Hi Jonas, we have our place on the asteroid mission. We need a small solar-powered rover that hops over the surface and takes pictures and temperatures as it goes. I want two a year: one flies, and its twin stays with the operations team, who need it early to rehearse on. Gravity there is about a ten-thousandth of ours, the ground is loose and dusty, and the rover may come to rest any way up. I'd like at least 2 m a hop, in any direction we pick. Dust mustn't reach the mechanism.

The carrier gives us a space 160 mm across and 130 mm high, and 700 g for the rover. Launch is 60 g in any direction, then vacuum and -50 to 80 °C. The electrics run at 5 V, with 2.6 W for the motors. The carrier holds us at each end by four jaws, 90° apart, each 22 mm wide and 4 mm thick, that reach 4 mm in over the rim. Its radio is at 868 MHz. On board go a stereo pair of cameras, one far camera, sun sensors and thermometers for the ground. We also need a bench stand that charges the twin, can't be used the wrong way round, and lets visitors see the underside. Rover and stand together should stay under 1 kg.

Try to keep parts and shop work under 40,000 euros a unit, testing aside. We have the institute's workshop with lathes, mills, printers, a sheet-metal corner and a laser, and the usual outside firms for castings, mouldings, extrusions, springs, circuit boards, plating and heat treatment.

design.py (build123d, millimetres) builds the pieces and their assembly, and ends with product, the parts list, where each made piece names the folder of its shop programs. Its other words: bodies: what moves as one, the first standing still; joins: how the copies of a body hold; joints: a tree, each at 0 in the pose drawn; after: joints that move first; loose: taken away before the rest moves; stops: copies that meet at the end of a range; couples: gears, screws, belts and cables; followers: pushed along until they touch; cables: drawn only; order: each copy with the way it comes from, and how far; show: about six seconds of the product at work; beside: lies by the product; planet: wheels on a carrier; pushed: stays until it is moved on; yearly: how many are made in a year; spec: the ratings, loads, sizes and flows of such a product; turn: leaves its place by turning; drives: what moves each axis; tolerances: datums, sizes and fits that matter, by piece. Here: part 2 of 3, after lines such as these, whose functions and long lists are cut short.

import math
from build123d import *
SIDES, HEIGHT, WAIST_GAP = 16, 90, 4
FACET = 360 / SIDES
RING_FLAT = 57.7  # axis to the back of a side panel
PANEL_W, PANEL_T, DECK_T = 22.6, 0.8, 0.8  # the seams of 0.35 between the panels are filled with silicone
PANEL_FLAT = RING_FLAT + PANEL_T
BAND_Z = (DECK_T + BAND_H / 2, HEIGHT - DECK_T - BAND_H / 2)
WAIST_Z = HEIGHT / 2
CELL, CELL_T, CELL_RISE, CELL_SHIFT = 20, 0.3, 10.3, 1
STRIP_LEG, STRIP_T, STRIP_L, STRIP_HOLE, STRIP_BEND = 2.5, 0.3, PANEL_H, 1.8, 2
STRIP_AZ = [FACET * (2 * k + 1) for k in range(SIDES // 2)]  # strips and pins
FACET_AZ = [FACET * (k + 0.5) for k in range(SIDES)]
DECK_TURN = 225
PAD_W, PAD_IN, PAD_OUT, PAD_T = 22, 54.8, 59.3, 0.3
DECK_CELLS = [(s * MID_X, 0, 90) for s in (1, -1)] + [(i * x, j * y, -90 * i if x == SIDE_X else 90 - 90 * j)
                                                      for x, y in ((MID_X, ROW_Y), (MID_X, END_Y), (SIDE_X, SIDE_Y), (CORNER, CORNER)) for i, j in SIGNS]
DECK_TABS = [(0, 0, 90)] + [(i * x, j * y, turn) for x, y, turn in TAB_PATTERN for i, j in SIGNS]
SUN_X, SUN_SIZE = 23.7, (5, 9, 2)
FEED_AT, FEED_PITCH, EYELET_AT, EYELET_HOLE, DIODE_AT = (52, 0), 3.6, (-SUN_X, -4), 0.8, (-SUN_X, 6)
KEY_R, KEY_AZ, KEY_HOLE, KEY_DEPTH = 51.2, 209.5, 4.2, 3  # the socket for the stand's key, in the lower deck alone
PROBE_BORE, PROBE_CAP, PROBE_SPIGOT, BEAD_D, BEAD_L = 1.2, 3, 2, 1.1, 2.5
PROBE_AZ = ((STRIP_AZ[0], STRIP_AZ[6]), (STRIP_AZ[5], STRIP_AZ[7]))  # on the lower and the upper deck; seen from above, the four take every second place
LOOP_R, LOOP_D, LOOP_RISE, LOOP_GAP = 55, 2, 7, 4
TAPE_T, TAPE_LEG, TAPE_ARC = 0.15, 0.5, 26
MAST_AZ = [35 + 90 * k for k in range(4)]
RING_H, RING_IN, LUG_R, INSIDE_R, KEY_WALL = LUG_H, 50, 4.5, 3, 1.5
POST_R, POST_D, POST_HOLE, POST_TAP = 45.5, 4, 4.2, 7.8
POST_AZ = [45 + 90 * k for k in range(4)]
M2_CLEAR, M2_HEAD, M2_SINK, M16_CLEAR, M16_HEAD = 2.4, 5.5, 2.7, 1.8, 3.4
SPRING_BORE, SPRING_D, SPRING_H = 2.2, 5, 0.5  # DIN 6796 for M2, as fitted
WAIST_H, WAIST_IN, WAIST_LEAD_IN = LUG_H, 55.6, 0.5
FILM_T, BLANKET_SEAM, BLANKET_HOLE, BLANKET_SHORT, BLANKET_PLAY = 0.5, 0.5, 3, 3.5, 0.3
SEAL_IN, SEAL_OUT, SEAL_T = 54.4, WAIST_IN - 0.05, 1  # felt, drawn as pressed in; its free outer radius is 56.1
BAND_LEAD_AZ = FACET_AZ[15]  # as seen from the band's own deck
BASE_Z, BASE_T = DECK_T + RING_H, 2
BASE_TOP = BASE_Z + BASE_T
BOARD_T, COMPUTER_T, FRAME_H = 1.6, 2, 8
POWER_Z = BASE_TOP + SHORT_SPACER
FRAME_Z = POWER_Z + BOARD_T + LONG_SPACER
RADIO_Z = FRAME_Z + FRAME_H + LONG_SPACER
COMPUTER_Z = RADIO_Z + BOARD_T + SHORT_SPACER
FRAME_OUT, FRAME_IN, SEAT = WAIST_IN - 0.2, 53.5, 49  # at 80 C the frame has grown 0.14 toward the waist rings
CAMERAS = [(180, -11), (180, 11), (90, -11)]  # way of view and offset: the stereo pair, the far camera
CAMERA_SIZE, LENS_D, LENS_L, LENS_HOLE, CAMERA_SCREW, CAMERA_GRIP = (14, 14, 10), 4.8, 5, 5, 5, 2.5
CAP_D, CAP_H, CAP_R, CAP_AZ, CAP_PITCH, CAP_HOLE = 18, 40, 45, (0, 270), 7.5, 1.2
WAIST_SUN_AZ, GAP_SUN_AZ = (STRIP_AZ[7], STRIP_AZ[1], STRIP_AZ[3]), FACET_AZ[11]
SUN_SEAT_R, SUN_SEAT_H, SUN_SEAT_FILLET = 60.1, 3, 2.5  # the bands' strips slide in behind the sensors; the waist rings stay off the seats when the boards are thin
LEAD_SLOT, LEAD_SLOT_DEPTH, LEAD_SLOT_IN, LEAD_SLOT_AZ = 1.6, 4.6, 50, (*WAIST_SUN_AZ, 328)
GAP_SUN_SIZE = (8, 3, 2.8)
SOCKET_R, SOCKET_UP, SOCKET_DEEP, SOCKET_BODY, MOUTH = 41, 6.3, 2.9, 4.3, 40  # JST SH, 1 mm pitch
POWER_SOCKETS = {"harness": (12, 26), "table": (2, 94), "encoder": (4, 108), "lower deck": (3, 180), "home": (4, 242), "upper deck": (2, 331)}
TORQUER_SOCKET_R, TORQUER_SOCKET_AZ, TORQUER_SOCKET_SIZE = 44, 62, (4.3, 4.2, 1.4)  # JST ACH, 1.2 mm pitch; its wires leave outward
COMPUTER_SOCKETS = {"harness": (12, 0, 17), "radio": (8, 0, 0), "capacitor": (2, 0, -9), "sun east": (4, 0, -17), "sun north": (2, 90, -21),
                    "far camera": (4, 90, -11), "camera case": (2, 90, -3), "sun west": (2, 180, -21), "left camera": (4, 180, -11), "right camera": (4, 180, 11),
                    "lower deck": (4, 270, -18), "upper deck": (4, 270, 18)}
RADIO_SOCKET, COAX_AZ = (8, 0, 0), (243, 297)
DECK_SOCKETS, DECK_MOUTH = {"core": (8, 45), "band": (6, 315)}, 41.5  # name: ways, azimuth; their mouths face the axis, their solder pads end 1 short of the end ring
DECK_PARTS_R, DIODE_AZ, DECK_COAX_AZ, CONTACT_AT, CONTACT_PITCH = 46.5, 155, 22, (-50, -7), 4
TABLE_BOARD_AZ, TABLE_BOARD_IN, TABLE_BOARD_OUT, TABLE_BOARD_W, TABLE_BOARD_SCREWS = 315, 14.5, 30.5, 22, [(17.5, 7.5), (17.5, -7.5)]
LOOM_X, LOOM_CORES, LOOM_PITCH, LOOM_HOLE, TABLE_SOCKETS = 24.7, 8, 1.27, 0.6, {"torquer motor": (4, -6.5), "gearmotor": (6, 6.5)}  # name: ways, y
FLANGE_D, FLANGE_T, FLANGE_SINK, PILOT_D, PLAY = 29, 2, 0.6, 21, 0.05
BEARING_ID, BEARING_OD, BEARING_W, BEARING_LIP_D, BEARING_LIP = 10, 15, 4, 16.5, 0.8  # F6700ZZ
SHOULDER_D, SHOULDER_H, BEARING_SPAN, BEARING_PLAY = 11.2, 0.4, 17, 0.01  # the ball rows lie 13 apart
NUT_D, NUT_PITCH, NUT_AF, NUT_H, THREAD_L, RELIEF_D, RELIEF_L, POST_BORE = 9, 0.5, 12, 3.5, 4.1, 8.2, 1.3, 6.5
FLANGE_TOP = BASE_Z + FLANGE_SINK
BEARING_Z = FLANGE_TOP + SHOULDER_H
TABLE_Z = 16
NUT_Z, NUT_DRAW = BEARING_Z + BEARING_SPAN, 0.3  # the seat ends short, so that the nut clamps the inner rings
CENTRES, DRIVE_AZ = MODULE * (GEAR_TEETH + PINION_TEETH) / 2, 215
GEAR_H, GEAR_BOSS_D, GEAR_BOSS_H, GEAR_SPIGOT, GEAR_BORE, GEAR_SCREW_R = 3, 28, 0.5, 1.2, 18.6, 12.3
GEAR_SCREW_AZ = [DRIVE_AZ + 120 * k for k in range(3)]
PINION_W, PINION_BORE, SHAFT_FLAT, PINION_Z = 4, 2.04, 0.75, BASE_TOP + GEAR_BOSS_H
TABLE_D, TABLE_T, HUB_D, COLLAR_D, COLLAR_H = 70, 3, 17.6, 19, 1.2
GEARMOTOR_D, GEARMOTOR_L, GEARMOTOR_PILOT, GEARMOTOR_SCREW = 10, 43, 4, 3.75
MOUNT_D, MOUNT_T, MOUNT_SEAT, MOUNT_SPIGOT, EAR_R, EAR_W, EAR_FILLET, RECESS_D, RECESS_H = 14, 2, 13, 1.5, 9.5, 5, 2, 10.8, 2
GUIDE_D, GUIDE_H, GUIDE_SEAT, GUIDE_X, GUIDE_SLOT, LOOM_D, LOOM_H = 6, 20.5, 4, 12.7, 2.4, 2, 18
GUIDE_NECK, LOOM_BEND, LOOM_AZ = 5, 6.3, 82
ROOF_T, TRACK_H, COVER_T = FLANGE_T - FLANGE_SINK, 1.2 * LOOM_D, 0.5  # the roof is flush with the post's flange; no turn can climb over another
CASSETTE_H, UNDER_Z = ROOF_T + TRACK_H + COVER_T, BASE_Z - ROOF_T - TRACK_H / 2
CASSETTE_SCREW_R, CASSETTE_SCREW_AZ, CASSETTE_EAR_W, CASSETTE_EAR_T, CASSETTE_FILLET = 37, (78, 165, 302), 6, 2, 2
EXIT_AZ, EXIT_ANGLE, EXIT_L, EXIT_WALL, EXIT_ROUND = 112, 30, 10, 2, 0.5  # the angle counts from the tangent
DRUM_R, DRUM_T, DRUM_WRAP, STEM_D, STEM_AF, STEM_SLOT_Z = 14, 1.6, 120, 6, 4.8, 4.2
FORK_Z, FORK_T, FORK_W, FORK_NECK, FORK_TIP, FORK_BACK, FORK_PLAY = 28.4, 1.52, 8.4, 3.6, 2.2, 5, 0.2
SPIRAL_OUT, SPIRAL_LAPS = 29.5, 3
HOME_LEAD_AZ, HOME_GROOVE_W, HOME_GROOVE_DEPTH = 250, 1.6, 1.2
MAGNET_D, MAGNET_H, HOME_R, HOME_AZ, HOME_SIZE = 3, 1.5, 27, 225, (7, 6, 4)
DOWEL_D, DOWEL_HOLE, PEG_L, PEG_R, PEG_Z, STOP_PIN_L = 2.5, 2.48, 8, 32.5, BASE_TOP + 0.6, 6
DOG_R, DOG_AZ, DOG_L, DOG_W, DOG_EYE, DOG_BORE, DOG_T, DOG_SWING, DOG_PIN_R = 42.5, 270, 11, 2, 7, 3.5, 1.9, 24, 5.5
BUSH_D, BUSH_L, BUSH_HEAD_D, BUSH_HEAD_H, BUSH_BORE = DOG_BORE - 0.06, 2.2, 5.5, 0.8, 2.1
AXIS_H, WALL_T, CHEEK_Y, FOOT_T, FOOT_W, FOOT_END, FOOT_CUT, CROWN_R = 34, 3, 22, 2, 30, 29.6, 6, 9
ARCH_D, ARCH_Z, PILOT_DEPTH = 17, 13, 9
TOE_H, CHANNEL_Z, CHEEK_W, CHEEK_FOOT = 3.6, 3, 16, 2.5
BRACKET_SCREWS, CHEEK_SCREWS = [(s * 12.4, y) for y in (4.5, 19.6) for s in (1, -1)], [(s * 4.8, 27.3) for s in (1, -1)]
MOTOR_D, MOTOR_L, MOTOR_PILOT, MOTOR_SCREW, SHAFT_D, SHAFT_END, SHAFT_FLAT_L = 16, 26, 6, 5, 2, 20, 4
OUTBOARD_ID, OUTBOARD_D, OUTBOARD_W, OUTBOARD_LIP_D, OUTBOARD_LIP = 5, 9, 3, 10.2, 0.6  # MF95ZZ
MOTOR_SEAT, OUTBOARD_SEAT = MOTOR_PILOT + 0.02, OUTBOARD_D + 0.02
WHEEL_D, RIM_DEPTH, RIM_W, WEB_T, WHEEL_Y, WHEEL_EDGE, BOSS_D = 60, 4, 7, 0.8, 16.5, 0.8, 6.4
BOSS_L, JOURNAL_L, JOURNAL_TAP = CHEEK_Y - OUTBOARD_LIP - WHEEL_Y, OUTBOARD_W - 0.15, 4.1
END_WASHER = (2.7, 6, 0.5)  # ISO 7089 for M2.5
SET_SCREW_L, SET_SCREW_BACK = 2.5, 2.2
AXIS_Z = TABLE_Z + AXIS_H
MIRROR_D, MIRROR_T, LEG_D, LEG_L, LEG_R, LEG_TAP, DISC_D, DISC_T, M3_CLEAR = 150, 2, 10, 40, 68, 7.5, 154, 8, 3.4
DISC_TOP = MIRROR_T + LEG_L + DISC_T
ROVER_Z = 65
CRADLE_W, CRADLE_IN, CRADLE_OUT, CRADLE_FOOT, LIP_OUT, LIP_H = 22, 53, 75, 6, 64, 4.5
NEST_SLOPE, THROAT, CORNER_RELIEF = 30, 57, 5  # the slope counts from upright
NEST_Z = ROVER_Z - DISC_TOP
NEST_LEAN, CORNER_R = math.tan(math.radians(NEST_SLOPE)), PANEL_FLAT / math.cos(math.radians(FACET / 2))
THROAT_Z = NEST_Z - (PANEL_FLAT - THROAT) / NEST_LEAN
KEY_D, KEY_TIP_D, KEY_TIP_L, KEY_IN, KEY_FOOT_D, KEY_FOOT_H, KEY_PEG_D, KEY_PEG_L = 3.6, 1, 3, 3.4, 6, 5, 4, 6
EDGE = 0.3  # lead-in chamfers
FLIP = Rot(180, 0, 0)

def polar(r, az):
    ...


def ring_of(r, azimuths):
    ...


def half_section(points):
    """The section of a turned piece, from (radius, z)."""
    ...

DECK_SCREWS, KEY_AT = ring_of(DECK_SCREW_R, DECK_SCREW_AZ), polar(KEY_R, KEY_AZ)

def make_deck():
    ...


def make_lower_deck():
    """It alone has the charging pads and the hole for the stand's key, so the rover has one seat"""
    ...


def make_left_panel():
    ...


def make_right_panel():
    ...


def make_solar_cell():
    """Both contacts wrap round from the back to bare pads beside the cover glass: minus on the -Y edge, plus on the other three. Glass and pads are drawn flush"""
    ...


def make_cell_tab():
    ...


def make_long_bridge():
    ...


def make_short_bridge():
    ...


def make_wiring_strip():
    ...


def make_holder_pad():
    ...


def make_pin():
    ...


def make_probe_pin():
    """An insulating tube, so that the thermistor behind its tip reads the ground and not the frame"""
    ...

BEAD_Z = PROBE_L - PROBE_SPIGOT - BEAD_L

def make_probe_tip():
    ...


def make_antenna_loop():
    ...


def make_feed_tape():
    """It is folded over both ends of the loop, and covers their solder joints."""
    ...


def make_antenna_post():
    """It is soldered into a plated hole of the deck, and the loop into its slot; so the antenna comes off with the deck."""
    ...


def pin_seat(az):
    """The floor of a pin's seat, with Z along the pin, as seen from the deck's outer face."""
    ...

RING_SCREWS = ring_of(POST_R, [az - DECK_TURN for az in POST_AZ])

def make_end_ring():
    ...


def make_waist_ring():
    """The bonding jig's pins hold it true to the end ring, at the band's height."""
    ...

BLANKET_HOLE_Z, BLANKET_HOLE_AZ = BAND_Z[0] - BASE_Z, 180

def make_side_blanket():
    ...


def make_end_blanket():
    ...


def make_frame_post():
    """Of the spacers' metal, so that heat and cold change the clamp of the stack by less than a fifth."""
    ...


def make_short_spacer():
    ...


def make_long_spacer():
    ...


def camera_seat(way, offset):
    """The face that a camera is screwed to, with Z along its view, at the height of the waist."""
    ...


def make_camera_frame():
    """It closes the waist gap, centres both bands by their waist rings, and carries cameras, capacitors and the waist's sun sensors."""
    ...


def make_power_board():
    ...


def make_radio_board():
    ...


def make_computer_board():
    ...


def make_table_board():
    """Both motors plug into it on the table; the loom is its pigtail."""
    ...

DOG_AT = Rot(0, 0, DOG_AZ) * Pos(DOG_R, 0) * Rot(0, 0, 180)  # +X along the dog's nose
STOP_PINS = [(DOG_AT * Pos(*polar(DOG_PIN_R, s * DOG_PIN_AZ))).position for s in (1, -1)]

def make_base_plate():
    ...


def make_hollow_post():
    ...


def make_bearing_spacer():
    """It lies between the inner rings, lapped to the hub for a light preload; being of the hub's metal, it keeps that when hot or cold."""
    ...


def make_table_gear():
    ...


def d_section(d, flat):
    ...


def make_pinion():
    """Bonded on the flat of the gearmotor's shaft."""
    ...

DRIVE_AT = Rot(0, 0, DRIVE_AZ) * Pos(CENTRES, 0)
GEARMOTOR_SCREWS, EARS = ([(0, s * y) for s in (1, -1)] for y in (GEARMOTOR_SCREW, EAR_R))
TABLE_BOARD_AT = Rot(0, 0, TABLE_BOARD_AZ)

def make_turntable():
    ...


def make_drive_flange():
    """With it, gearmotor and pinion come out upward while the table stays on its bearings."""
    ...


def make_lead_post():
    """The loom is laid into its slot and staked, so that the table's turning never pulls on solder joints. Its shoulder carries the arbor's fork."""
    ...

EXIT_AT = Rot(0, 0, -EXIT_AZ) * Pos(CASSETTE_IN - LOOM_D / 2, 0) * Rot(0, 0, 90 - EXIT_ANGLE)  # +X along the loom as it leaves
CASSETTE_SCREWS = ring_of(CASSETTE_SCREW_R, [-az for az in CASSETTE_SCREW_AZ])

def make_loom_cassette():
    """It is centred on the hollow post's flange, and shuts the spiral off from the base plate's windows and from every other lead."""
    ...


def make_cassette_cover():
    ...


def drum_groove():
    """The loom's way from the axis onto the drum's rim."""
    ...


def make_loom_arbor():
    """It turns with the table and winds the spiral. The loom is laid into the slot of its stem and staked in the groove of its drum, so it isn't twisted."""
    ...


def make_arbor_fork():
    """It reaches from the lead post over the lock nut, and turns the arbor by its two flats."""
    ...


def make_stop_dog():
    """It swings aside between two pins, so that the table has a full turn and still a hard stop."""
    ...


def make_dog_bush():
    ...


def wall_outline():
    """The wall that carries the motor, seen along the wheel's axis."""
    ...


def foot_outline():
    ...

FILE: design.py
def make_torquer_bracket():
    """It is open toward the toe, so that motor screws and wheel go on in plain sight. The channel in the toe sets the outboard cheek in line."""
    motor_face = Plane.XZ.offset(WALL_T)
    with BuildPart() as bracket:
        extrude(foot_outline(), TOE_H)
        with BuildSketch(Plane.XY.offset(FOOT_T)):
            Rectangle(2 * FOOT_W, 2 * CHEEK_Y)
        extrude(amount=TOE_H, mode=Mode.SUBTRACT)
        with BuildSketch(Plane.XY.offset(CHANNEL_Z)):
            Rectangle(CHEEK_W + PLAY, 4 * FOOT_END)
        extrude(amount=TOE_H, mode=Mode.SUBTRACT)
        extrude(motor_face * wall_outline(), WALL_T, dir=(0, 1, 0))
        with Locations(motor_face):
            with Locations((0, AXIS_H)):
                Hole(MOTOR_SEAT / 2, WALL_T)
                with GridLocations(2 * MOTOR_SCREW, 0, 2, 1):
                    Hole(M16_CLEAR / 2, WALL_T)
            with Locations((0, ARCH_Z)):
                Hole(ARCH_D / 2, WALL_T)
        with Locations(FLIP):
            Hole(COLLAR_D / 2, PILOT_DEPTH)
        with Locations(*BRACKET_SCREWS):
            Hole(M2_CLEAR / 2)
        with Locations(*CHEEK_SCREWS):
            Hole(1)  # M2
    return bracket.part


CHEEK_DROP, CHEEK_DEPTH = AXIS_H - CHANNEL_Z, FOOT_END - CHEEK_Y


def cheek_outline():
    """About the wheel's axis, with +Y toward the table."""
    with BuildSketch() as outline:
        Circle(CHEEK_W / 2)
        Rectangle(CHEEK_W, CHEEK_DROP, align=(Align.CENTER, Align.MIN))
    return outline.sketch


def make_outboard_cheek():
    with BuildPart() as cheek:
        extrude(cheek_outline(), WALL_T)
        with BuildSketch():
            with Locations((0, CHEEK_DROP - CHEEK_FOOT / 2)):
                Rectangle(CHEEK_W, CHEEK_FOOT)
        extrude(amount=CHEEK_DEPTH)
        with Locations(FLIP):
            CounterSinkHole(OUTBOARD_SEAT / 2, OUTBOARD_SEAT / 2 + 0.2, counter_sink_angle=90)
        with Locations(*[Location((x, CHEEK_DROP, y - CHEEK_Y), (-90, 0, 0)) for x, y in CHEEK_SCREWS]):
            Hole(M2_CLEAR / 2, CHEEK_FOOT)
    return cheek.part


JOURNAL_R, JOURNAL_END = (OUTBOARD_ID - BEARING_PLAY) / 2, -BOSS_L - JOURNAL_L
WHEEL_BACK = [(JOURNAL_R - EDGE, JOURNAL_END), (JOURNAL_R, JOURNAL_END + EDGE), (JOURNAL_R, -BOSS_L), (BOSS_D / 2, -BOSS_L), (BOSS_D / 2, 0),
              (WHEEL_D / 2 - WHEEL_EDGE, 0), (WHEEL_D / 2, WHEEL_EDGE)]
WHEEL_RIM = [(WHEEL_D / 2 - EDGE, RIM_W), (WHEEL_D / 2, RIM_W - EDGE)]
WHEEL_CUP = [(WHEEL_D / 2 - RIM_DEPTH + EDGE, RIM_W), (WHEEL_D / 2 - RIM_DEPTH, RIM_W - EDGE), (WHEEL_D / 2 - RIM_DEPTH, WEB_T)]
WHEEL_BORE = [(SHAFT_D / 2 + EDGE, WEB_T), (SHAFT_D / 2, WEB_T - EDGE), (SHAFT_D / 2, JOURNAL_END)]


def make_flywheel():
    """Its own journal is clamped in the outboard bearing, which takes the end load both ways; the set screw, on the shaft's flat, takes the torque alone."""
    with BuildPart() as wheel:
        revolve(half_section([*WHEEL_BACK, *WHEEL_RIM[::-1], *WHEEL_CUP, *WHEEL_BORE]), Axis.Z)
        with Locations(Pos(0, 0, JOURNAL_END) * FLIP):
            Hole(1.25, JOURNAL_TAP)  # M2.5
        with Locations(Location((0, 0, -SET_SCREW_BACK), (90, 0, 0))):
            Hole(1)  # M2, right through for balance
    return wheel.part


# ---------------------------------------------------------------- stand
STAND_KEY_AT = polar(KEY_R, 180 - DECK_TURN - KEY_AZ)


def make_stand_disc():
    with BuildPart() as disc:
        with BuildSketch():
            Circle(DISC_D / 2)
        extrude(amount=DISC_T)
        with Locations(*ring_of(LEG_R, POST_AZ)):
            Hole(M3_CLEAR / 2)
        with Locations((*STAND_KEY_AT, DISC_T)):
            Hole(KEY_PEG_D / 2)
    return disc.part


KEY_TOP, KEY_PEG_R = NEST_Z + KEY_IN, (KEY_PEG_D - PLAY) / 2
KEY_NOSE = [(KEY_TIP_D / 2 - EDGE, KEY_TOP), (KEY_TIP_D / 2, KEY_TOP - EDGE), (KEY_D / 2, KEY_TOP - KEY_TIP_L), (KEY_D / 2, KEY_FOOT_H), (KEY_FOOT_D / 2, KEY_FOOT_H)]
KEY_PEG = [(KEY_PEG_R - EDGE, -KEY_PEG_L), (KEY_PEG_R, EDGE - KEY_PEG_L), (KEY_PEG_R, 0), (KEY_FOOT_D / 2, 0)]


def make_stand_key():
    """Its cone turns the rover home. Set down any other way, the rover stands 3 mm off the spring pins on its soft tip"""
    with BuildPart() as key:
        revolve(half_section([(0, -KEY_PEG_L), *KEY_PEG, *KEY_NOSE[::-1], (0, KEY_TOP)]), Axis.Z)
    return key.part


def make_stand_leg():
    with BuildPart() as leg:
        with BuildSketch():
            Circle(LEG_D / 2)
        extrude(amount=LEG_L)
        chamfer(leg.edges().filter_by(GeomType.CIRCLE), EDGE)
        with Locations((0, 0, LEG_L)):
            Hole(1.5, LEG_TAP)  # M3
            Hole(1.25, LEG_TAP + 2)
    return leg.part


def make_cradle():
    """Its origin is the screw. Four of them make a funnel with no ledge: it passes the loop, and seats the deck's rim clear of every cell."""
    top = NEST_Z + LIP_H
    steps = [(CRADLE_IN, 0), (CRADLE_OUT, 0), (CRADLE_OUT, CRADLE_FOOT), (LIP_OUT, CRADLE_FOOT), (LIP_OUT, top), (CRADLE_IN, top)]
    with BuildPart() as cradle:
        extrude(half_section([(r - LEG_R, z) for r, z in steps]), CRADLE_W / 2, both=True)
        for z, flat in ((CRADLE_FOOT, THROAT), (THROAT_Z, THROAT), (top, PANEL_FLAT + LIP_H * NEST_LEAN)):
            with BuildSketch(Plane((-LEG_R, 0, z))):
                RegularPolygon(flat, SIDES, major_radius=False)
        loft(ruled=True, mode=Mode.SUBTRACT)
        with Locations((CORNER_R - LEG_R, 0, top)):
            Hole(CORNER_RELIEF / 2, top - CRADLE_FOOT)
        Hole(M3_CLEAR / 2)
    return cradle.part


# ---------------------------------------------------------------- bought parts
def turned(points):
    with BuildPart() as part:
        revolve(half_section(points), Axis.Z)
    return part.part


def tube(inside, outside, z0, z1):
    return turned([(inside / 2, z0), (outside / 2, z0), (outside / 2, z1), (inside / 2, z1)])


def block(length, width, height):
    with BuildPart() as part:
        Box(length, width, height, align=(Align.CENTER, Align.CENTER, Align.MIN))
    return part.part


def make_cap_screw(d, length):
    """ISO 4762"""
    head, key = {1.6: (3, 1.5), 2: (3.8, 1.5), 2.5: (4.5, 2)}[d]
    with BuildPart() as screw:
        revolve(half_section([(0, -length), (d / 2 - 0.2, -length), (d / 2, 0.2 - length), (d / 2, 0), (head / 2, 0), (head / 2, d - 0.15), (head / 2 - 0.15, d), (0, d)]), Axis.Z)
        with BuildSketch(Plane.XY.offset(d)):
            RegularPolygon(key / 2, 6, major_radius=False)
        extrude(amount=-0.55 * d, mode=Mode.SUBTRACT)
    return screw.part


def make_stand_screw():
    """ISO 7380 M3 x 20"""
    with BuildPart() as screw:
        revolve(half_section([(0, -20), (1.15, -20), (1.5, -19.65), (1.5, 0), (2.85, 0), (2.85, 0.3), (2.3, 1), (1.2, 1.65), (0, 1.65)]), Axis.Z)
        with BuildSketch(Plane.XY.offset(1.65)):
            RegularPolygon(1, 6, major_radius=False)
        extrude(amount=-1, mode=Mode.SUBTRACT)
    return screw.part


def make_set_screw():
    """ISO 4026 M2 x 2.5"""
    with BuildPart() as screw:
        revolve(half_section([(0, -SET_SCREW_L), (0.75, -SET_SCREW_L), (1, 0.25 - SET_SCREW_L), (1, 0), (0, 0)]), Axis.Z)
        with BuildSketch():
            RegularPolygon(0.45, 6, major_radius=False)
        extrude(amount=-0.8, mode=Mode.SUBTRACT)
    return screw.part


def make_dowel(length):
    """ISO 2338"""
    r = DOWEL_D / 2
    return turned([(0, 0), (r - 0.2, 0), (r, 0.2), (r, length - 0.2), (r - 0.2, length), (0, length)])


def make_lock_nut():
    with BuildPart() as nut:
        with BuildSketch():
            RegularPolygon(NUT_AF / 2, 6, major_radius=False)
            Circle(NUT_D / 2, mode=Mode.SUBTRACT)
        extrude(amount=NUT_H)
        r = NUT_AF / 2 - EDGE  # the chamfered face bears on the inner ring alone
        revolve(half_section([(0, 0), (r, 0), (r + 1.7, 1), (r + 1.7, NUT_H - 1), (r, NUT_H), (0, NUT_H)]), Axis.Z, mode=Mode.INTERSECT)
    return nut.part


def bearing_rings(bore, outside, width, lip_d, lip):
    """Inner and outer ring of a flanged, shielded ball bearing; the flange lies on z = 0."""
    split, shield = bore / 2 + (outside - bore) / 6, outside / 2 - (outside - bore) / 8
    outer = turned([(split + 0.1, 0.2), (shield, 0.2), (shield, 0), (lip_d / 2, 0), (lip_d / 2, lip), (outside / 2, lip), (outside / 2, width),
                    (shield, width), (shield, width - 0.2), (split + 0.1, width - 0.2)])
    return turned([(bore / 2 + 0.15, 0), (split, 0), (split, width), (bore / 2 + 0.15, width), (bore / 2, width - 0.15), (bore / 2, 0.15)]), outer


def make_table_gearmotor():
    """Planetary head, motor and encoder; the face on z = 0, the shaft toward -Z."""
    r = GEARMOTOR_D / 2
    with BuildPart() as motor:
        revolve(half_section([(1.05, -1), (GEARMOTOR_PILOT / 2 - 0.01, -1), (GEARMOTOR_PILOT / 2 - 0.01, 0), (r, 0), (r, 19), (r - 0.3, 19), (r - 0.3, 19.5), (r, 19.5), (r, 35),
                              (r - 0.3, 35), (r - 0.3, 35.5), (r, 35.5), (r, GEARMOTOR_L), (0, GEARMOTOR_L), (0, 5.1), (1.05, 5.1)]), Axis.Z)
        with Locations(*[Location((0, s * GEARMOTOR_SCREW, 0), (180, 0, 0)) for s in (1, -1)]):
            Hole(0.8, 3.5)  # M1.6
    return motor.part


def make_gearmotor_shaft():
    with BuildPart() as shaft:
        extrude(d_section(SHAFT_D, SHAFT_FLAT), PINION_W + 1)
        with BuildSketch(Plane.XY.offset(PINION_W + 1)):
            Circle(SHAFT_D / 2)
        extrude(amount=TABLE_Z + MOUNT_T + 4 - PINION_Z - PINION_W)
    return shaft.part


def make_torquer_motor():
    """The face on z = 0, the shaft toward +Z."""
    r, back = MOTOR_D / 2, -MOTOR_L
    with BuildPart() as motor:
        revolve(half_section([(1.05, 1), (MOTOR_PILOT / 2 - 0.01, 1), (MOTOR_PILOT / 2 - 0.01, 0), (r, 0), (r, back + 0.5), (r - 0.5, back), (0, back), (0, back + 1),
                              (1.05, back + 1), (1.05, back + 3), (r - 1.2, back + 3), (r - 1.2, -4.5), (1.05, -4.5)]), Axis.Z)
        with GridLocations(2 * MOTOR_SCREW, 0, 2, 1):
            Hole(0.8, 2.6)  # M1.6
        with Locations((-1.5, 0, back - 0.75), (1.5, 0, back - 0.75)):
            Box(1.5, 0.4, 1.5)  # terminals
    return motor.part


def make_torquer_rotor():
    r, end, back = (SHAFT_D - BEARING_PLAY) / 2, WALL_T + SHAFT_END, -MOTOR_L
    with BuildPart() as rotor:
        revolve(half_section([(0, back + 1.1), (r, back + 1.1), (r, back + 3.3), (6.5, back + 3.3), (6.5, -4.8), (r, -4.8), (r, end - 0.2), (r - 0.2, end), (0, end)]), Axis.Z)
        with BuildSketch(Plane.XY.offset(end)):
            with Locations((0, -SHAFT_FLAT - SHAFT_D / 2)):
                Rectangle(SHAFT_D, SHAFT_D)
        extrude(amount=-SHAFT_FLAT_L, mode=Mode.SUBTRACT)
    return rotor.part


def make_camera():
    """The mounting face on z = 0, the lens toward +Z."""
    with BuildPart() as camera:
        with BuildSketch():
            RectangleRounded(*CAMERA_SIZE[:2], 1)
        extrude(amount=-CAMERA_SIZE[2])
        with GridLocations(2 * CAMERA_SCREW, 0, 2, 1):
            Hole(0.8, 4.5)  # M1.6
        with BuildSketch():
            Circle(LENS_D / 2)
        extrude(amount=LENS_L)
        with Locations((0, 0, LENS_L)):
            Hole(1.5, 0.4)
    return camera.part


def make_capacitor():
    with BuildPart() as capacitor:
        with BuildSketch():
            Circle(CAP_D / 2)
        extrude(amount=CAP_H)
        fillet(capacitor.edges().filter_by(GeomType.CIRCLE), 1)
        with BuildSketch():
            with GridLocations(0, CAP_PITCH, 1, 2):
                Circle(0.5)
        extrude(amount=-BOARD_T - 1.2)
    return capacitor.part


def make_sun_sensor():
    """A photodiode in its ceramic case."""
    with BuildPart() as sensor:
        add(block(*SUN_SIZE))
        with BuildSketch(Plane.XY.offset(SUN_SIZE[2])):
            with GridLocations(0, 3.8, 1, 2):
                Rectangle(3.8, 2.8)
        extrude(amount=-0.3, mode=Mode.SUBTRACT)
    return sensor.part


def make_top_connector(ways):
    """JST SH header with its keyed plug; the row lies along Y."""
    with BuildPart() as connector:
        add(block(SOCKET_DEEP, ways + 2, SOCKET_BODY))
        add(block(SOCKET_DEEP - 0.6, ways + 1, SOCKET_UP))
    return connector.part


def make_side_connector(ways):
    """JST SH header with its keyed plug; the wires leave toward +X at x = 0."""
    with BuildPart() as connector:
        with Locations((SOCKET_BODY / 2 - SOCKET_UP, 0, SOCKET_DEEP / 2)):
            Box(SOCKET_BODY, ways + 2, SOCKET_DEEP)
        with Locations((-SOCKET_UP / 2, 0, SOCKET_DEEP / 2)):
            Box(SOCKET_UP, ways + 1, SOCKET_DEEP - 0.6)
    return connector.part


def make_coax_connector():
    """U.FL socket with its plug; the cable leaves toward +X."""
    with BuildPart() as connector:
        add(block(2.6, 2.6, 0.4))
        Cylinder(1, 2.4, align=(Align.CENTER, Align.CENTER, Align.MIN))
        with Locations((1.5, 0, 1.6)):
            Box(3, 1.6, 1.5)
    return connector.part


def make_charging_contact():
    """A block of two spring pins."""
    with BuildPart() as contact:
        add(block(3, 8, 9))
        with BuildSketch():
            with GridLocations(0, CONTACT_PITCH, 1, 2):
                Circle(0.6)
        extrude(amount=ROVER_Z - DISC_TOP)
    return contact.part


def make_test_plug():
    with BuildPart() as plug:
        add(block(5, 12, 2.6))
        with Locations((5.5, 0, 1.3)):
            with GridLocations(0, 2.5, 1, 4):
                Box(6, 0.7, 0.7)
    return plug.part


# ---------------------------------------------------------------- places
ROVER = Pos(0, 0, ROVER_Z)
ENDS = [ROVER * Rot(0, 180, 0) * Rot(0, 0, DECK_TURN), ROVER * Pos(0, 0, HEIGHT) * Rot(0, 0, DECK_TURN)]  # the decks' outer faces, lower and upper


def level(z, r=0, az=0):
    return ROVER * Rot(0, 0, az) * Pos(r, 0, z)


def outward(az, r, z):
    """X round the body, Y up, Z away from the axis."""
    return level(z, r, az) * Plane.YZ.location


def over_corner(az, flat, z):
    return outward(az - FACET / 2, flat, z) * Pos(flat * math.tan(math.radians(FACET / 2)), 0, 0)


def cell_column(k, z):
    """On the face of a side panel, pushed away from its wiring strip."""
    return outward(FACET_AZ[k], PANEL_FLAT, z) * Pos(CELL_SHIFT if k % 2 else -CELL_SHIFT, 0, 0)


def side_cell(k, z, row):
    """The lower cell's minus edge faces the tab, the upper one's the long bridge; so the tab joins minus to plus."""
    return cell_column(k, z) * (Location((0, CELL_RISE), -90 if k % 2 else 90) if row else Location((0, -CELL_RISE), 180))


def deck_socket(end, name):
    return end * Rot(0, 0, DECK_SOCKETS[name][1]) * Pos(DECK_MOUTH, 0, -DECK_T) * Rot(0, 180, 0)


def side_socket(z, side, offset):
    return level(z, MOUTH, side) * Pos(0, offset, 0)


MOUNT, TABLE_BOARD = level(TABLE_Z) * DRIVE_AT, level(TABLE_Z) * TABLE_BOARD_AT
CASSETTE, ARBOR = level(BASE_Z) * FLIP, level(UNDER_Z) * TABLE_BOARD_AT
WHEEL_AXIS = level(AXIS_Z) * Rot(-90, 0, 0)  # Z along the torquer's shaft
BRIDGE_FLAT = PANEL_FLAT + CELL_T
STRIP_RIDGE = (PANEL_FLAT - STRIP_BEND) / math.cos(math.radians(FACET / 2)) + STRIP_BEND + STRIP_T
CONTACT = Pos(*tuple((ENDS[0] * Pos(*CONTACT_AT)).position)[:2], DISC_TOP) * Rot(0, 0, POST_AZ[1])
STAND_PLUG, STAND_PLUG_SIZE = Rot(0, 0, POST_AZ[2]) * Pos(LEG_R + 2.5, -7, DISC_TOP + CRADLE_FOOT), (12, 6, 5)
TEST_PLUG, TEST_SOCKET_SIZE = Location((-119, -42, 0), (0, 0, -30)), (10, 6, 3)
TEST_SOCKETS = [Location((-117, -30, 0), (0, 0, -20)), Location((-124, 76, 0), (0, 0, 150))]
COIL_AT, COIL_AXES, COIL_Z, COIL_TURNS, COIL_TIES, TIE_D = (-116, -18), (45, 54), 3.4, 4, (110, 198, 302), 6.8
THERMISTOR_SIZE = (3, 2, 1.2)
INNER_THERMISTORS = [level(POWER_Z + BOARD_T + CAP_H, CAP_R - 1, CAP_AZ[0]) * Pos(0, -5, 0),
                     level(WAIST_Z + CAMERA_SIZE[1] / 2, SEAT - 6, CAMERAS[2][0]) * Pos(0, CAMERAS[2][1] + 5, 0)]
COAX_SOCKETS = [level(RADIO_Z + BOARD_T, SOCKET_R, az) for az in COAX_AZ]
TOP_SOCKETS = {name: (ways, level(POWER_Z + BOARD_T, SOCKET_R, az)) for name, (ways, az) in POWER_SOCKETS.items()}
TOP_SOCKETS |= {name: (ways, TABLE_BOARD * Location((LOOM_X, y, BOARD_T), (0, 0, 90))) for name, (ways, y) in TABLE_SOCKETS.items()}
TORQUER_SOCKET = level(POWER_Z + BOARD_T, TORQUER_SOCKET_R, TORQUER_SOCKET_AZ)
DECK_COAX = [end * Rot(0, 0, DECK_COAX_AZ) * Location((DECK_PARTS_R, 0, -DECK_T), (0, 0, 90)) * FLIP for end in ENDS]
SIDE_SOCKETS = {name: (ways, side_socket(COMPUTER_Z + COMPUTER_T, side, offset)) for name, (ways, side, offset) in COMPUTER_SOCKETS.items()}
SIDE_SOCKETS["radio board"] = (RADIO_SOCKET[0], side_socket(RADIO_Z + BOARD_T, *RADIO_SOCKET[1:]))
SIDE_SOCKETS |= {(n, name): (ways, deck_socket(end, name)) for n, end in enumerate(ENDS) for name, (ways, _) in DECK_SOCKETS.items()}


def coil_point(turn, out=0, up=0):
    """On the coiled test lead, which rises a little where it lies on the mirror."""
    c, s = polar(1, turn)
    return Vector(COIL_AT[0] + (COIL_AXES[0] + out) * c, COIL_AT[1] + (COIL_AXES[1] + out) * s, COIL_Z + up + 2 * max(c, 0) ** 4)


def coil_way(turn):
    return (coil_point(turn + 1) - coil_point(turn - 1)).normalized()


def sockets(group, ways):
    return [place for n, place in group.values() if n == ways]


if __name__ == "__main__":
    left_panel, right_panel, cell, tab, pad = make_left_panel(), make_right_panel(), make_solar_cell(), make_cell_tab(), make_holder_pad()
    strip, long_bridge, short_bridge, sun_sensor = make_wiring_strip(), make_long_bridge(), make_short_bridge(), make_sun_sensor()
    pin, probe_pin, probe_tip, bead = make_pin(), make_probe_pin(), make_probe_tip(), turned([(0, 0), (BEAD_D / 2, 0), (BEAD_D / 2, BEAD_L), (0, BEAD_L)])
    loop, feed_tape, antenna_post, spring_washer = make_antenna_loop(), make_feed_tape(), make_antenna_post(), tube(SPRING_BORE, SPRING_D, 0, SPRING_H)
    end_ring, waist_ring, side_blanket, end_blanket = make_end_ring(), make_waist_ring(), make_side_blanket(), make_end_blanket()
    frame_post, short_spacer, long_spacer, camera, capacitor = make_frame_post(), make_short_spacer(), make_long_spacer(), make_camera(), make_capacitor()
    m2x10, m2x5, m16x6, m16x5, m16x4 = make_cap_screw(2, 10), make_cap_screw(2, 5), make_cap_screw(1.6, 6), make_cap_screw(1.6, 5), make_cap_screw(1.6, 4)
    table_inner, table_outer = bearing_rings(BEARING_ID, BEARING_OD, BEARING_W, BEARING_LIP_D, BEARING_LIP)
    outboard_inner, outboard_outer = bearing_rings(OUTBOARD_ID, OUTBOARD_D, OUTBOARD_W, OUTBOARD_LIP_D, OUTBOARD_LIP)
    table_bearings = [level(BEARING_Z), level(BEARING_Z + BEARING_SPAN) * FLIP]
    outboard = WHEEL_AXIS * Pos(0, 0, CHEEK_Y - OUTBOARD_LIP)
    top, side = {n: make_top_connector(n) for n in (2, 3, 4, 6, 12)}, {n: make_side_connector(n) for n in (2, 4, 6, 8, 12)}
    stop_pin, thermistor, coax = make_dowel(STOP_PIN_L), block(*THERMISTOR_SIZE), make_coax_connector()
    waist_seal = tube(2 * SEAL_IN, 2 * SEAL_OUT, 0, SEAL_T)
    leg, cradle, stand_screw, test_socket, tie = make_stand_leg(), make_cradle(), make_stand_screw(), block(*TEST_SOCKET_SIZE), tube(TIE_D - 1, TIE_D, -4, 4)
    facets = [(k, z) for z in BAND_Z for k in range(SIDES)]

    assembly = Compound(children=[
        ENDS[0] * Pos(0, 0, -DECK_T) * make_lower_deck(),  # Lower deck-1
        ENDS[1] * Pos(0, 0, -DECK_T) * make_deck(),  # Deck-1
        *[end * Pos(x, y, 0) * m16x5 for end in ENDS for x, y in DECK_SCREWS],  # Deck screw, epoxy locked
        *[outward(FACET_AZ[k], RING_FLAT, z) * left_panel for k, z in facets[0::2]],  # Left panel
        *[outward(FACET_AZ[k], RING_FLAT, z) * right_panel for k, z in facets[1::2]],  # Right panel
        *[side_cell(k, z, row) * cell for k, z in facets for row in (0, 1)],  # Solar cell
        *[end * Location((x, y), turn) * cell for end in ENDS for x, y, turn in DECK_CELLS],  # Solar cell
        *[cell_column(k, z) * Pos(0, 0, CELL_T) * tab for k, z in facets],  # Cell tab
        *[end * Location((x, y, CELL_T), (0, 0, turn)) * tab for end in ENDS for x, y, turn in DECK_TABS],  # Cell tab
        *[over_corner(az, PANEL_FLAT, z) * strip for z in BAND_Z for az in STRIP_AZ],  # Wiring strip
        *[over_corner(az, BRIDGE_FLAT, z + CELL_RISE) * long_bridge for z in BAND_Z for az in STRIP_AZ],  # Long bridge
        *[over_corner(az, BRIDGE_FLAT, z - CELL_RISE) * short_bridge for z in BAND_Z for az in STRIP_AZ],  # Short bridge
        *[end * Rot(0, 0, 90 * k) * Pos(PAD_IN, 0, 0) * pad for end in ENDS for k in range(4)],  # Holder pad

        *[end * pin_seat(az) * pin for end, probes in zip(ENDS, PROBE_AZ) for az in STRIP_AZ if az not in probes],  # Pin
        *[end * pin_seat(az) * probe_pin for end, probes in zip(ENDS, PROBE_AZ) for az in probes],  # Probe pin
        *[end * pin_seat(az) * probe_tip for end, probes in zip(ENDS, PROBE_AZ) for az in probes],  # Probe tip
        *[end * pin_seat(az) * Pos(0, 0, BEAD_Z) * bead for end, probes in zip(ENDS, PROBE_AZ) for az in probes],  # Probe thermistor
        *[end * Rot(0, 0, az) * Pos(LOOP_R, 0, 0) * antenna_post for end in ENDS for az in MAST_AZ],  # Antenna post
        *[end * Location((0, 0, LOOP_RISE), (0, 0, LOOP_GAP / 2)) * loop for end in ENDS],  # Antenna loop
        *[end * Location((0, 0, LOOP_RISE), (0, 0, -TAPE_ARC / 2)) * feed_tape for end in ENDS],  # Feed tape
        *[end * Pos(SUN_X, 0, 0) * sun_sensor for end in ENDS],  # Sun sensor
        *[outward(az, SUN_SEAT_R, WAIST_Z) * sun_sensor for az in WAIST_SUN_AZ],  # Sun sensor
        outward(GAP_SUN_AZ, FRAME_OUT, WAIST_Z) * block(*GAP_SUN_SIZE),  # Gap sun sensor-1
        *[end * Pos(0, 0, -DECK_T) * end_ring for end in ENDS],  # End ring
        *[level(WAIST_Z) * turn * Pos(0, 0, -WAIST_GAP / 2 - WAIST_H) * waist_ring for turn in (Location(), FLIP)],  # Waist ring
        *[end * Location((0, 0, -BASE_Z), (0, 0, BAND_LEAD_AZ - BLANKET_HOLE_AZ)) * FLIP * side_blanket for end in ENDS],  # Side blanket
        *[end * Pos(0, 0, -DECK_T - FILM_T) * end_blanket for end in ENDS],  # End blanket
        *[level(BASE_TOP, POST_R, az) * frame_post for az in POST_AZ],  # Frame post
        *[level(z, POST_R, az) * short_spacer for z in (BASE_TOP, RADIO_Z + BOARD_T) for az in POST_AZ],  # Short spacer
        *[level(z, POST_R, az) * long_spacer for z in (POWER_Z + BOARD_T, FRAME_Z + FRAME_H) for az in POST_AZ],  # Long spacer
        *[end * Pos(x, y, -DECK_T - M2_SINK) * spring_washer for end in ENDS for x, y in RING_SCREWS],  # Spring washer
        *[end * Pos(x, y, SPRING_H - DECK_T - M2_SINK) * m2x10 for end in ENDS for x, y in RING_SCREWS],  # Frame screw, epoxy locked
        level(WAIST_Z) * make_camera_frame(),  # Camera frame-1
        *[level(WAIST_Z) * turn * Pos(0, 0, FRAME_H / 2) * waist_seal for turn in (FLIP, Location())],  # Waist seal
        *[level(WAIST_Z) * camera_seat(*at) * camera for at in CAMERAS],  # Camera
        *[level(WAIST_Z) * camera_seat(*at) * Pos(s * CAMERA_SCREW, 0, CAMERA_GRIP) * m16x6 for at in CAMERAS for s in (1, -1)],  # Camera screw, epoxy locked
        *[place * thermistor for place in INNER_THERMISTORS],  # Thermistor
        level(POWER_Z) * make_power_board(),  # Power board-1
        level(RADIO_Z) * make_radio_board(),  # Radio board-1
        level(COMPUTER_Z) * make_computer_board(),  # Computer board-1
        *[level(POWER_Z + BOARD_T, CAP_R, az) * capacitor for az in CAP_AZ],  # Storage capacitor
        *[place * top[2] for place in sockets(TOP_SOCKETS, 2)],  # Top connector 2P
        *[place * top[3] for place in sockets(TOP_SOCKETS, 3)],  # Top connector 3P
        *[place * top[4] for place in sockets(TOP_SOCKETS, 4)],  # Top connector 4P
        *[place * top[6] for place in sockets(TOP_SOCKETS, 6)],  # Top connector 6P
        *[place * top[12] for place in sockets(TOP_SOCKETS, 12)],  # Top connector 12P
        TORQUER_SOCKET * block(*TORQUER_SOCKET_SIZE),  # Torquer connector-1
        *[place * side[2] for place in sockets(SIDE_SOCKETS, 2)],  # Side connector 2P
        *[place * side[4] for place in sockets(SIDE_SOCKETS, 4)],  # Side connector 4P
        *[place * side[6] for place in sockets(SIDE_SOCKETS, 6)],  # Side connector 6P
        *[place * side[8] for place in sockets(SIDE_SOCKETS, 8)],  # Side connector 8P
        *[place * side[12] for place in sockets(SIDE_SOCKETS, 12)],  # Side connector 12P
        *[place * coax for place in COAX_SOCKETS + DECK_COAX],  # Coax connector
        level(BASE_Z) * make_base_plate(),  # Base plate-1
        level(FLANGE_TOP) * make_hollow_post(),  # Hollow post-1
        level(BASE_TOP, 0, DRIVE_AZ) * make_table_gear(),  # Table gear-1
        *[level(BASE_TOP + GEAR_H, GEAR_SCREW_R, az) * m16x6 for az in GEAR_SCREW_AZ],  # Gear screw, epoxy locked
        *[place * table_inner for place in table_bearings],  # Table bearing inner ring
        *[place * table_outer for place in table_bearings],  # Table bearing outer ring
        level(BEARING_Z + BEARING_W) * make_bearing_spacer(),  # Bearing spacer-1
        level(NUT_Z) * make_lock_nut(),  # Lock nut, epoxy locked-1
        level(TABLE_Z) * make_turntable(),  # Turntable-1
        MOUNT * make_drive_flange(),  # Drive flange-1
        *[MOUNT * Pos(*ear, MOUNT_T) * m2x5 for ear in EARS],  # Flange screw, epoxy locked
        MOUNT * Pos(0, 0, MOUNT_T) * make_table_gearmotor(),  # Table gearmotor-1
        level(PINION_Z) * DRIVE_AT * make_gearmotor_shaft(),  # Table gearmotor shaft-1
        level(PINION_Z) * DRIVE_AT * make_pinion(),  # Pinion-1
        *[MOUNT * Pos(*at, RECESS_H - MOUNT_SPIGOT) * FLIP * m16x4 for at in GEARMOTOR_SCREWS],  # Gearmotor screw, epoxy locked
        TABLE_BOARD * Pos(GUIDE_X, 0) * make_lead_post(),  # Lead post-1
        TABLE_BOARD * make_table_board(),  # Table board-1
        *[TABLE_BOARD * Pos(x, y, BOARD_T) * m2x5 for x, y in TABLE_BOARD_SCREWS],  # Board screw, epoxy locked
        ARBOR * make_loom_arbor(),  # Loom arbor-1
        level(FORK_Z) * TABLE_BOARD_AT * make_arbor_fork(),  # Arbor fork-1
        CASSETTE * make_loom_cassette(),  # Loom cassette-1
        CASSETTE * Pos(0, 0, CASSETTE_H - COVER_T) * make_cassette_cover(),  # Cassette cover-1
        *[CASSETTE * Pos(x, y, CASSETTE_EAR_T) * m16x5 for x, y in CASSETTE_SCREWS],  # Cassette screw, epoxy locked
        level(TABLE_Z - TABLE_T, HOME_R, HOME_AZ) * turned([(0, 0), (MAGNET_D / 2, 0), (MAGNET_D / 2, MAGNET_H), (0, MAGNET_H)]),  # Home magnet-1
        level(BASE_TOP, HOME_R, HOME_AZ) * block(*HOME_SIZE),  # Home sensor-1
        level(PEG_Z, PEG_R, DOG_AZ - 180) * make_dowel(PEG_L),  # Stop peg-1
        *[level(BASE_Z) * Pos(at) * stop_pin for at in STOP_PINS],  # Stop pin
        level(BASE_TOP) * DOG_AT * make_stop_dog(),  # Stop dog-1
        level(BASE_TOP) * DOG_AT * make_dog_bush(),  # Dog bush-1
        level(BASE_TOP + BUSH_L + BUSH_HEAD_H) * DOG_AT * m2x5,  # Dog screw, epoxy locked-1
        level(TABLE_Z) * make_torquer_bracket(),  # Torquer bracket-1
        *[level(TABLE_Z + FOOT_T) * Pos(x, y) * m2x5 for x, y in BRACKET_SCREWS],  # Bracket screw, epoxy locked
        WHEEL_AXIS * Pos(0, 0, -WALL_T) * make_torquer_motor(),  # Torquer motor-1
        WHEEL_AXIS * Pos(0, 0, -WALL_T) * make_torquer_rotor(),  # Torquer rotor-1
        *[WHEEL_AXIS * Pos(s * MOTOR_SCREW, 0, 0) * m16x5 for s in (1, -1)],  # Motor screw, epoxy locked
        WHEEL_AXIS * Pos(0, 0, CHEEK_Y) * make_outboard_cheek(),  # Outboard cheek-1
        *[level(TABLE_Z + CHANNEL_Z + CHEEK_FOOT) * Pos(x, y) * m2x5 for x, y in CHEEK_SCREWS],  # Cheek screw, epoxy locked
        outboard * outboard_inner,  # Outboard bearing inner ring-1
        outboard * outboard_outer,  # Outboard bearing outer ring-1
        WHEEL_AXIS * Pos(0, 0, WHEEL_Y) * FLIP * make_flywheel(),  # Flywheel-1
        outboard * Pos(0, 0, OUTBOARD_W) * tube(*END_WASHER[:2], 0, END_WASHER[2]),  # Journal washer-1
        outboard * Pos(0, 0, OUTBOARD_W + END_WASHER[2]) * make_cap_screw(2.5, 4),  # Journal screw, epoxy locked-1
        level(AXIS_Z + SHAFT_FLAT + SET_SCREW_L) * Pos(0, WHEEL_Y + SET_SCREW_BACK) * make_set_screw(),  # Hub set screw, epoxy locked-1
        turned([(0, 0), (MIRROR_D / 2, 0), (MIRROR_D / 2, MIRROR_T), (0, MIRROR_T)]),  # Stand mirror-1
        *[Pos(*at, MIRROR_T) * leg for at in ring_of(LEG_R, POST_AZ)],  # Stand leg
        Pos(0, 0, DISC_TOP - DISC_T) * make_stand_disc(),  # Stand disc-1
        *[Rot(0, 0, az) * Pos(LEG_R, 0, DISC_TOP) * cradle for az in POST_AZ],  # Cradle
        *[Pos(*at, DISC_TOP + CRADLE_FOOT) * stand_screw for at in ring_of(LEG_R, POST_AZ)],  # Stand screw
        Pos(*STAND_KEY_AT, DISC_TOP) * make_stand_key(),  # Stand key-1
        CONTACT * make_charging_contact(),  # Charging contact-1
        STAND_PLUG * block(*STAND_PLUG_SIZE),  # Stand plug-1
        TEST_PLUG * make_test_plug(),  # Test plug-1
        *[place * test_socket for place in TEST_SOCKETS],  # Test socket
        *[Plane(coil_point(turn), z_dir=coil_way(turn)).location * tie for turn in COIL_TIES],  # Lead tie
    ])


# ---------------------------------------------------------------- cables
def at(r, az, z):
    return level(z, r, az).position


def on(place, x=0, y=0, z=0):
    return (place * Pos(x, y, z)).position


def lead(d, colour, corners, body="rover", then=None):
    """A cable along straight runs whose corners are rounded. then = (corner, body): from that corner on it is tied to another body."""
    points = [(0, corners[0], (corners[1] - corners[0]).normalized())]
    for k, (a, b, c) in enumerate(zip(corners, corners[1:], corners[2:]), 1):
        u, v = (b - a).normalized(), (c - b).normalized()
        back = max(3.3 * d * math.tan(math.radians(u.get_angle(v) / 2)), min(2 * d, (b - a).length / 2, (c - b).length / 2))
        points += [(k, b - u * back, u), (k, b + v * back, v)]
    points.append((len(corners), corners[-1], (corners[-1] - corners[-2]).normalized()))
    points = [p for p, before in zip(points, [None] + points) if not before or (p[1] - before[1]).length > 0.05]
    return {"d": d, "finish": colour + " plastic", "through": [[then[1] if then and k >= then[0] else body, list(p), list(u)] for k, p, u in points]}


def circling(r, azimuths, z, sense=1):
    return [["rover", list(at(r, az, z)), [*polar(sense, az + 90), 0]] for az in azimuths]


RISER_R, DECK_RUN = 51.7, 2
SOCKET_TOP = POWER_Z + BOARD_T + SOCKET_UP


def from_below(name, r=53):
    """Up past the power board's rim, and over into a socket."""
    az = POWER_SOCKETS[name][1]
    return [at(r, az, 13), at(r, az, SOCKET_TOP + 6.2), at(SOCKET_R, az, SOCKET_TOP + 6.2), at(SOCKET_R, az, SOCKET_TOP)]


def from_above(name, z):
    return [at(SOCKET_R, POWER_SOCKETS[name][1], z), at(SOCKET_R, POWER_SOCKETS[name][1], SOCKET_TOP)]


def to_torquer_socket(z, r=53):
    """From height z down beside the power board's rim, and in along the board."""
    mouth = TORQUER_SOCKET * Pos(TORQUER_SOCKET_SIZE[0] / 2, 0, TORQUER_SOCKET_SIZE[2] / 2)
    return [at(r, TORQUER_SOCKET_AZ, z), at(r, TORQUER_SOCKET_AZ, mouth.position.Z - ROVER_Z), on(mouth)]


def to_computer(name, z, reach=7.5):
    """From height z up past the radio board's rim, and into a socket of the computer."""
    place, offset = SIDE_SOCKETS[name][1] * Pos(0, 0, SOCKET_DEEP / 2), COMPUTER_SOCKETS[name][2]
    out = math.sqrt(RISER_R ** 2 - offset ** 2) - MOUTH
    down = lambda height: on(place, out, 0, height + ROVER_Z - place.position.Z)
    return [down(z), down(RADIO_Z + 4), on(place, min(math.sqrt((RING_IN - 1) ** 2 - offset ** 2) - MOUTH, reach)), on(place)]


def on_deck(end, points, z=0.8):
    return [on(end, x, y, z) for x, y in points]


def behind(end, r, az, depth=DECK_RUN):
    return on(end, *polar(r, az), -depth)


def from_deck(end, name, *points):
    """Out of a deck's socket and along the blanket. The slack lets the deck be lifted and unplugged."""
    return [on(deck_socket(end, name), x, y, DECK_RUN - DECK_T) for x, y in points]


def to_table_board(name, z):
    place = TOP_SOCKETS[name][1]
    return [on(place, z=z - BOARD_T), on(place, z=SOCKET_UP)]


def loom():
    """From the table board over the lead post, down the arbor, and out through a spiral of 490 mm that winds like a clock spring.
    It has 3.44 turns as drawn and 2.93 to 3.95 at the stops; it would lie on the wall at 2.7 and on the drum at 4.2."""
    start, groove = TABLE_BOARD_AZ - 45, drum_groove()
    sweep, first_r = (start - EXIT_AZ) % 360 + 360 * SPIRAL_LAPS - 2 * EXIT_ANGLE, DRUM_R + GUIDE_SLOT / 2
    steps = round(sweep / 45)
    over = lead(LOOM_D, WHITE, [*[on(TABLE_BOARD, x, 0, z) for x, z in ((LOOM_X, BOARD_T), (LOOM_X, LOOM_H), (0, LOOM_H))], at(0, 0, TABLE_Z)], "table")
    down = [["rover", list(on(ARBOR, z=LOOM_BEND)), [0, 0, -1]]]
    down += [["rover", list(on(ARBOR, *edge @ t)), list(on(ARBOR, *edge % t) - on(ARBOR))] for edge in groove.edges().filter_by(GeomType.CIRCLE) for t in (0, 0.5, 1)]
    spiral = [point for k in range(1, steps + 1) for point in circling(first_r + (SPIRAL_OUT - first_r) * k / steps, [start - sweep * k / steps], UNDER_Z, -1)]
    out = lead(LOOM_D, WHITE, [*[on(CASSETTE * EXIT_AT, x, 0, BASE_Z - UNDER_Z) for x in (0, EXIT_L + 7)], at(53, LOOM_AZ, 13), LOOM_FORK])
    return {**over, "through": over["through"] + down + spiral + out["through"]}


def feed(end, side):
    return [on(end, FEED_AT[0], side * FEED_PITCH / 2), on(end, LOOP_R - 0.4, side * 2.8, LOOP_RISE - 0.9)]


def coil(turn):
    return coil_point(turn, *polar(1.6, turn / COIL_TURNS))


def loose(d, colour, points):
    """A lead that hangs or lies by the stand, in a smooth curve."""
    ways = [(after - before).normalized() for before, after in zip(points[:1] + points, points[1:] + points[-1:])]
    return {"d": d, "finish": colour + " plastic", "through": [["stand", list(p), list(u)] for p, u in zip(points, ways)]}


RED, BLACK, WHITE, AMBER = "#a8281c", "#18161a", "#d8d4e0", "#d8781c"
TABLE, WIRE_R, LOOM_FORK = level(TABLE_Z), STRIP_RIDGE + 0.5, at(53, LOOM_AZ, 24)
TORQUER_BACK, MOTOR_TOP = -WALL_T - MOTOR_L - 1, on(MOUNT, z=MOUNT_T + GEARMOTOR_L)
HOME_END, UPPER_MOUTH = level(BASE_TOP + HOME_SIZE[2] / 2, HOME_R, HOME_AZ), SIDE_SOCKETS["upper deck"][1] * Pos(0, 0, SOCKET_DEEP / 2)
RADIO_ENDS = [SIDE_SOCKETS[name][1] * Pos(0, 0, SOCKET_DEEP / 2) for name in ("radio board", "radio")]

# Supply rails
#   SOLAR: 50 strings of two cells behind blocking diodes; 4.7 V at 0.48 A at most, about 5.2 V at the rest load. Each band feeds its deck, and each deck the power board.
#   ARRAY: both decks, each through a further diode on the power board, and the holder. The store can't feed a short on an outer face.
#   VCAP: a matched pair of 50 F capacitors in series behind a 3 A fuse; 4.4 V while it takes the cells' full current, 4.7 to 5.0 V when full; 2 A in a hop, 2.4 A peak.
#     It feeds both H-bridges and the converter. A series switch parts it from ARRAY when it is full, and closes 0.1 V lower, so no surplus is burnt inside.
#     A thermistor beside the cans draws that point down from 5.0 V at 25 C to 4.5 V at 80 C, under their hot rating of 2.3 V each.
#     At rest 0.25 W is lost inside the blankets, which keeps the cans about 2 K above the shell.
#   3V3: step-down converter on the power board, 0.6 A; through the harness to computer, sensors and radio, about 45 mA at rest.
#     Cold lock-out: a thermistor on its enable pin lets it run from a store of 3.6 V at -50 C, and not at all under -56 C; the bridges sleep with it.
# CAM1 to CAM3: 3.3 V, 0.09 A each, from a switch each on the computer board.
#   CHARGE: 5 V, 0.47 A at most from the holder's spring pins through the lower deck and the series switch; it fills the store to 4.3 V with the computer running.
#     While it is live, the separation switch keeps the bridges asleep.
# Loads
#   Torquer motor: bridge A (DRV8212P, 4 A), 1.4 A at stall, by a 2 A plug, loom and table board, where it has two contacts a pole. Shorting the winding brakes it.
#     At -50 C it starts with 1.9 A, and takes up to 2.3 A for 0.3 s when it is reversed from take-off speed.
#   Table motor and its encoder: bridge B (DRV8837), 0.1 A, by loom and table board. Home sensor: three cores to the power board.
#   Loops: a plugged coax from the radio to each deck, a balun and a match on the deck's inner face, and two wires from there to the loop's ends.
#   There is no stop button: the computer's watchdog and low-voltage reset let the bridges' inputs fall.
# Chips, plugs, cameras and motors are commercial parts, sold for -40 C and the plugs for -25 C. They are screened for the rover's -50 C:
#   each board with its plugs and leads, each camera, both motors and the cans must work through eight cycles from -56 to 85 C in vacuum. All leads are PTFE.
# The loom has eight thin-walled cores in a PTFE sleeve: two of AWG 28 for the torquer, and six of AWG 32.
#   Its three plugs are unlike, so none fits a neighbour's socket; they are 5 mm wide at most, and pass the hollow post in turn before the arbor goes in.
# A lead of several cores is drawn as one
cables = [
    lead(1.3, RED, [on(TABLE, 2.2, TORQUER_BACK, AXIS_H), on(TABLE, 11, TORQUER_BACK + 1, AXIS_H), *to_table_board("torquer motor", 20)], "table"),
    lead(1.7, WHITE, [MOTOR_TOP, MOTOR_TOP + (0, 0, 6), *to_table_board("gearmotor", MOUNT_T + GEARMOTOR_L + 6)], "table"),
    loom(),
    *[lead(d, colour, [LOOM_FORK, LOOM_FORK + (0, 0, run[0].Z - LOOM_FORK.Z), *run])
      for d, colour, run in ((1.3, RED, to_torquer_socket(33)), (0.9, WHITE, from_above("table", 32)), (1.2, WHITE, from_above("encoder", 35)))],
    lead(1, BLACK, [on(HOME_END, -1, HOME_SIZE[1] / 2), on(HOME_END, -1.4, 5), *[at(r, HOME_LEAD_AZ, BASE_Z + HOME_GROOVE_DEPTH / 2) for r in (26.5, 42)], *from_below("home")]),
    lead(2.2, WHITE, [*to_computer("harness", 60)[::-1], *from_above("harness", 42)]),
    lead(1.8, WHITE, [on(RADIO_ENDS[0]), on(RADIO_ENDS[0], 7), on(RADIO_ENDS[1], 7), on(RADIO_ENDS[1])]),
    *[lead(1, RED, [*from_deck(end, "band", (0, 0), (6, 0)), *[behind(end, r, BAND_LEAD_AZ, depth) for r, depth in ((47, DECK_RUN), (52.5, 14), (52.5, BAND_Z[0]), (RING_FLAT, BAND_Z[0]))]])
      for end in ENDS],
    lead(1.2, RED, [*from_deck(ENDS[0], "core", (0, -2), (5.4, -2)), *[behind(ENDS[0], 38, az) for az in (66, 84, 102, 120)],
                    at(42, POWER_SOCKETS["lower deck"][1], DECK_RUN), at(47, POWER_SOCKETS["lower deck"][1], 5), *from_below("lower deck", 52)]),
    lead(1, RED, [*from_deck(ENDS[1], "core", (0, -2), (29, -2)), *[at(r, POWER_SOCKETS["upper deck"][1], z) for r, z in ((48, HEIGHT - DECK_RUN), (RISER_R, 73), (RISER_R, 63))],
                  *from_above("upper deck", 50)]),
    lead(1, WHITE, [*from_deck(ENDS[0], "core", (0, 1), (4.2, 1), (4.2, 11), (-4, 14)), *to_computer("lower deck", 14)]),
    lead(1, WHITE, [*from_deck(ENDS[1], "core", (0, 2), (22, 2), (22, 10), (-2.5, 10)), on(UPPER_MOUTH, 5.5), on(UPPER_MOUTH)]),
    *[lead(1.2, BLACK, [*[on(level(WAIST_Z) * camera_seat(*seat), 0, y, -5) for y in (CAMERA_SIZE[1] / 2, 11)], *to_computer(name, 65, 5)])
      for name, seat in zip(("left camera", "right camera", "far camera"), CAMERAS)],
    *[lead(0.7, WHITE, [at(SUN_SEAT_R, az, WAIST_Z + 0.4), at(50.5, az, WAIST_Z + 0.4), *to_computer(name, 62)]) for name, az in zip(("sun east", "sun north", "sun west"), WAIST_SUN_AZ)],
    lead(0.7, WHITE, [*[at(58.4, az, WAIST_Z) for az in (GAP_SUN_AZ + 4, 274, 286, 298, 310, 320, LEAD_SLOT_AZ[3])], at(48.5, LEAD_SLOT_AZ[3], WAIST_Z), *to_computer("sun east", 65)]),
    lead(0.7, AMBER, [at(58.2, GAP_SUN_AZ - 4, WAIST_Z), *[at(WIRE_R + 0.3, STRIP_AZ[5] + 0.7, z) for z in (WAIST_Z, BAND_Z[0] + 3)], at(WIRE_R, STRIP_AZ[5], BAND_Z[0])]),
    *[lead(0.6, WHITE, [on(place, THERMISTOR_SIZE[0] / 2, 0, 0.6), on(place, 4.5, 0, 0.6), *to_computer(name, 66)]) for name, place in zip(("capacitor", "camera case"), INNER_THERMISTORS)],
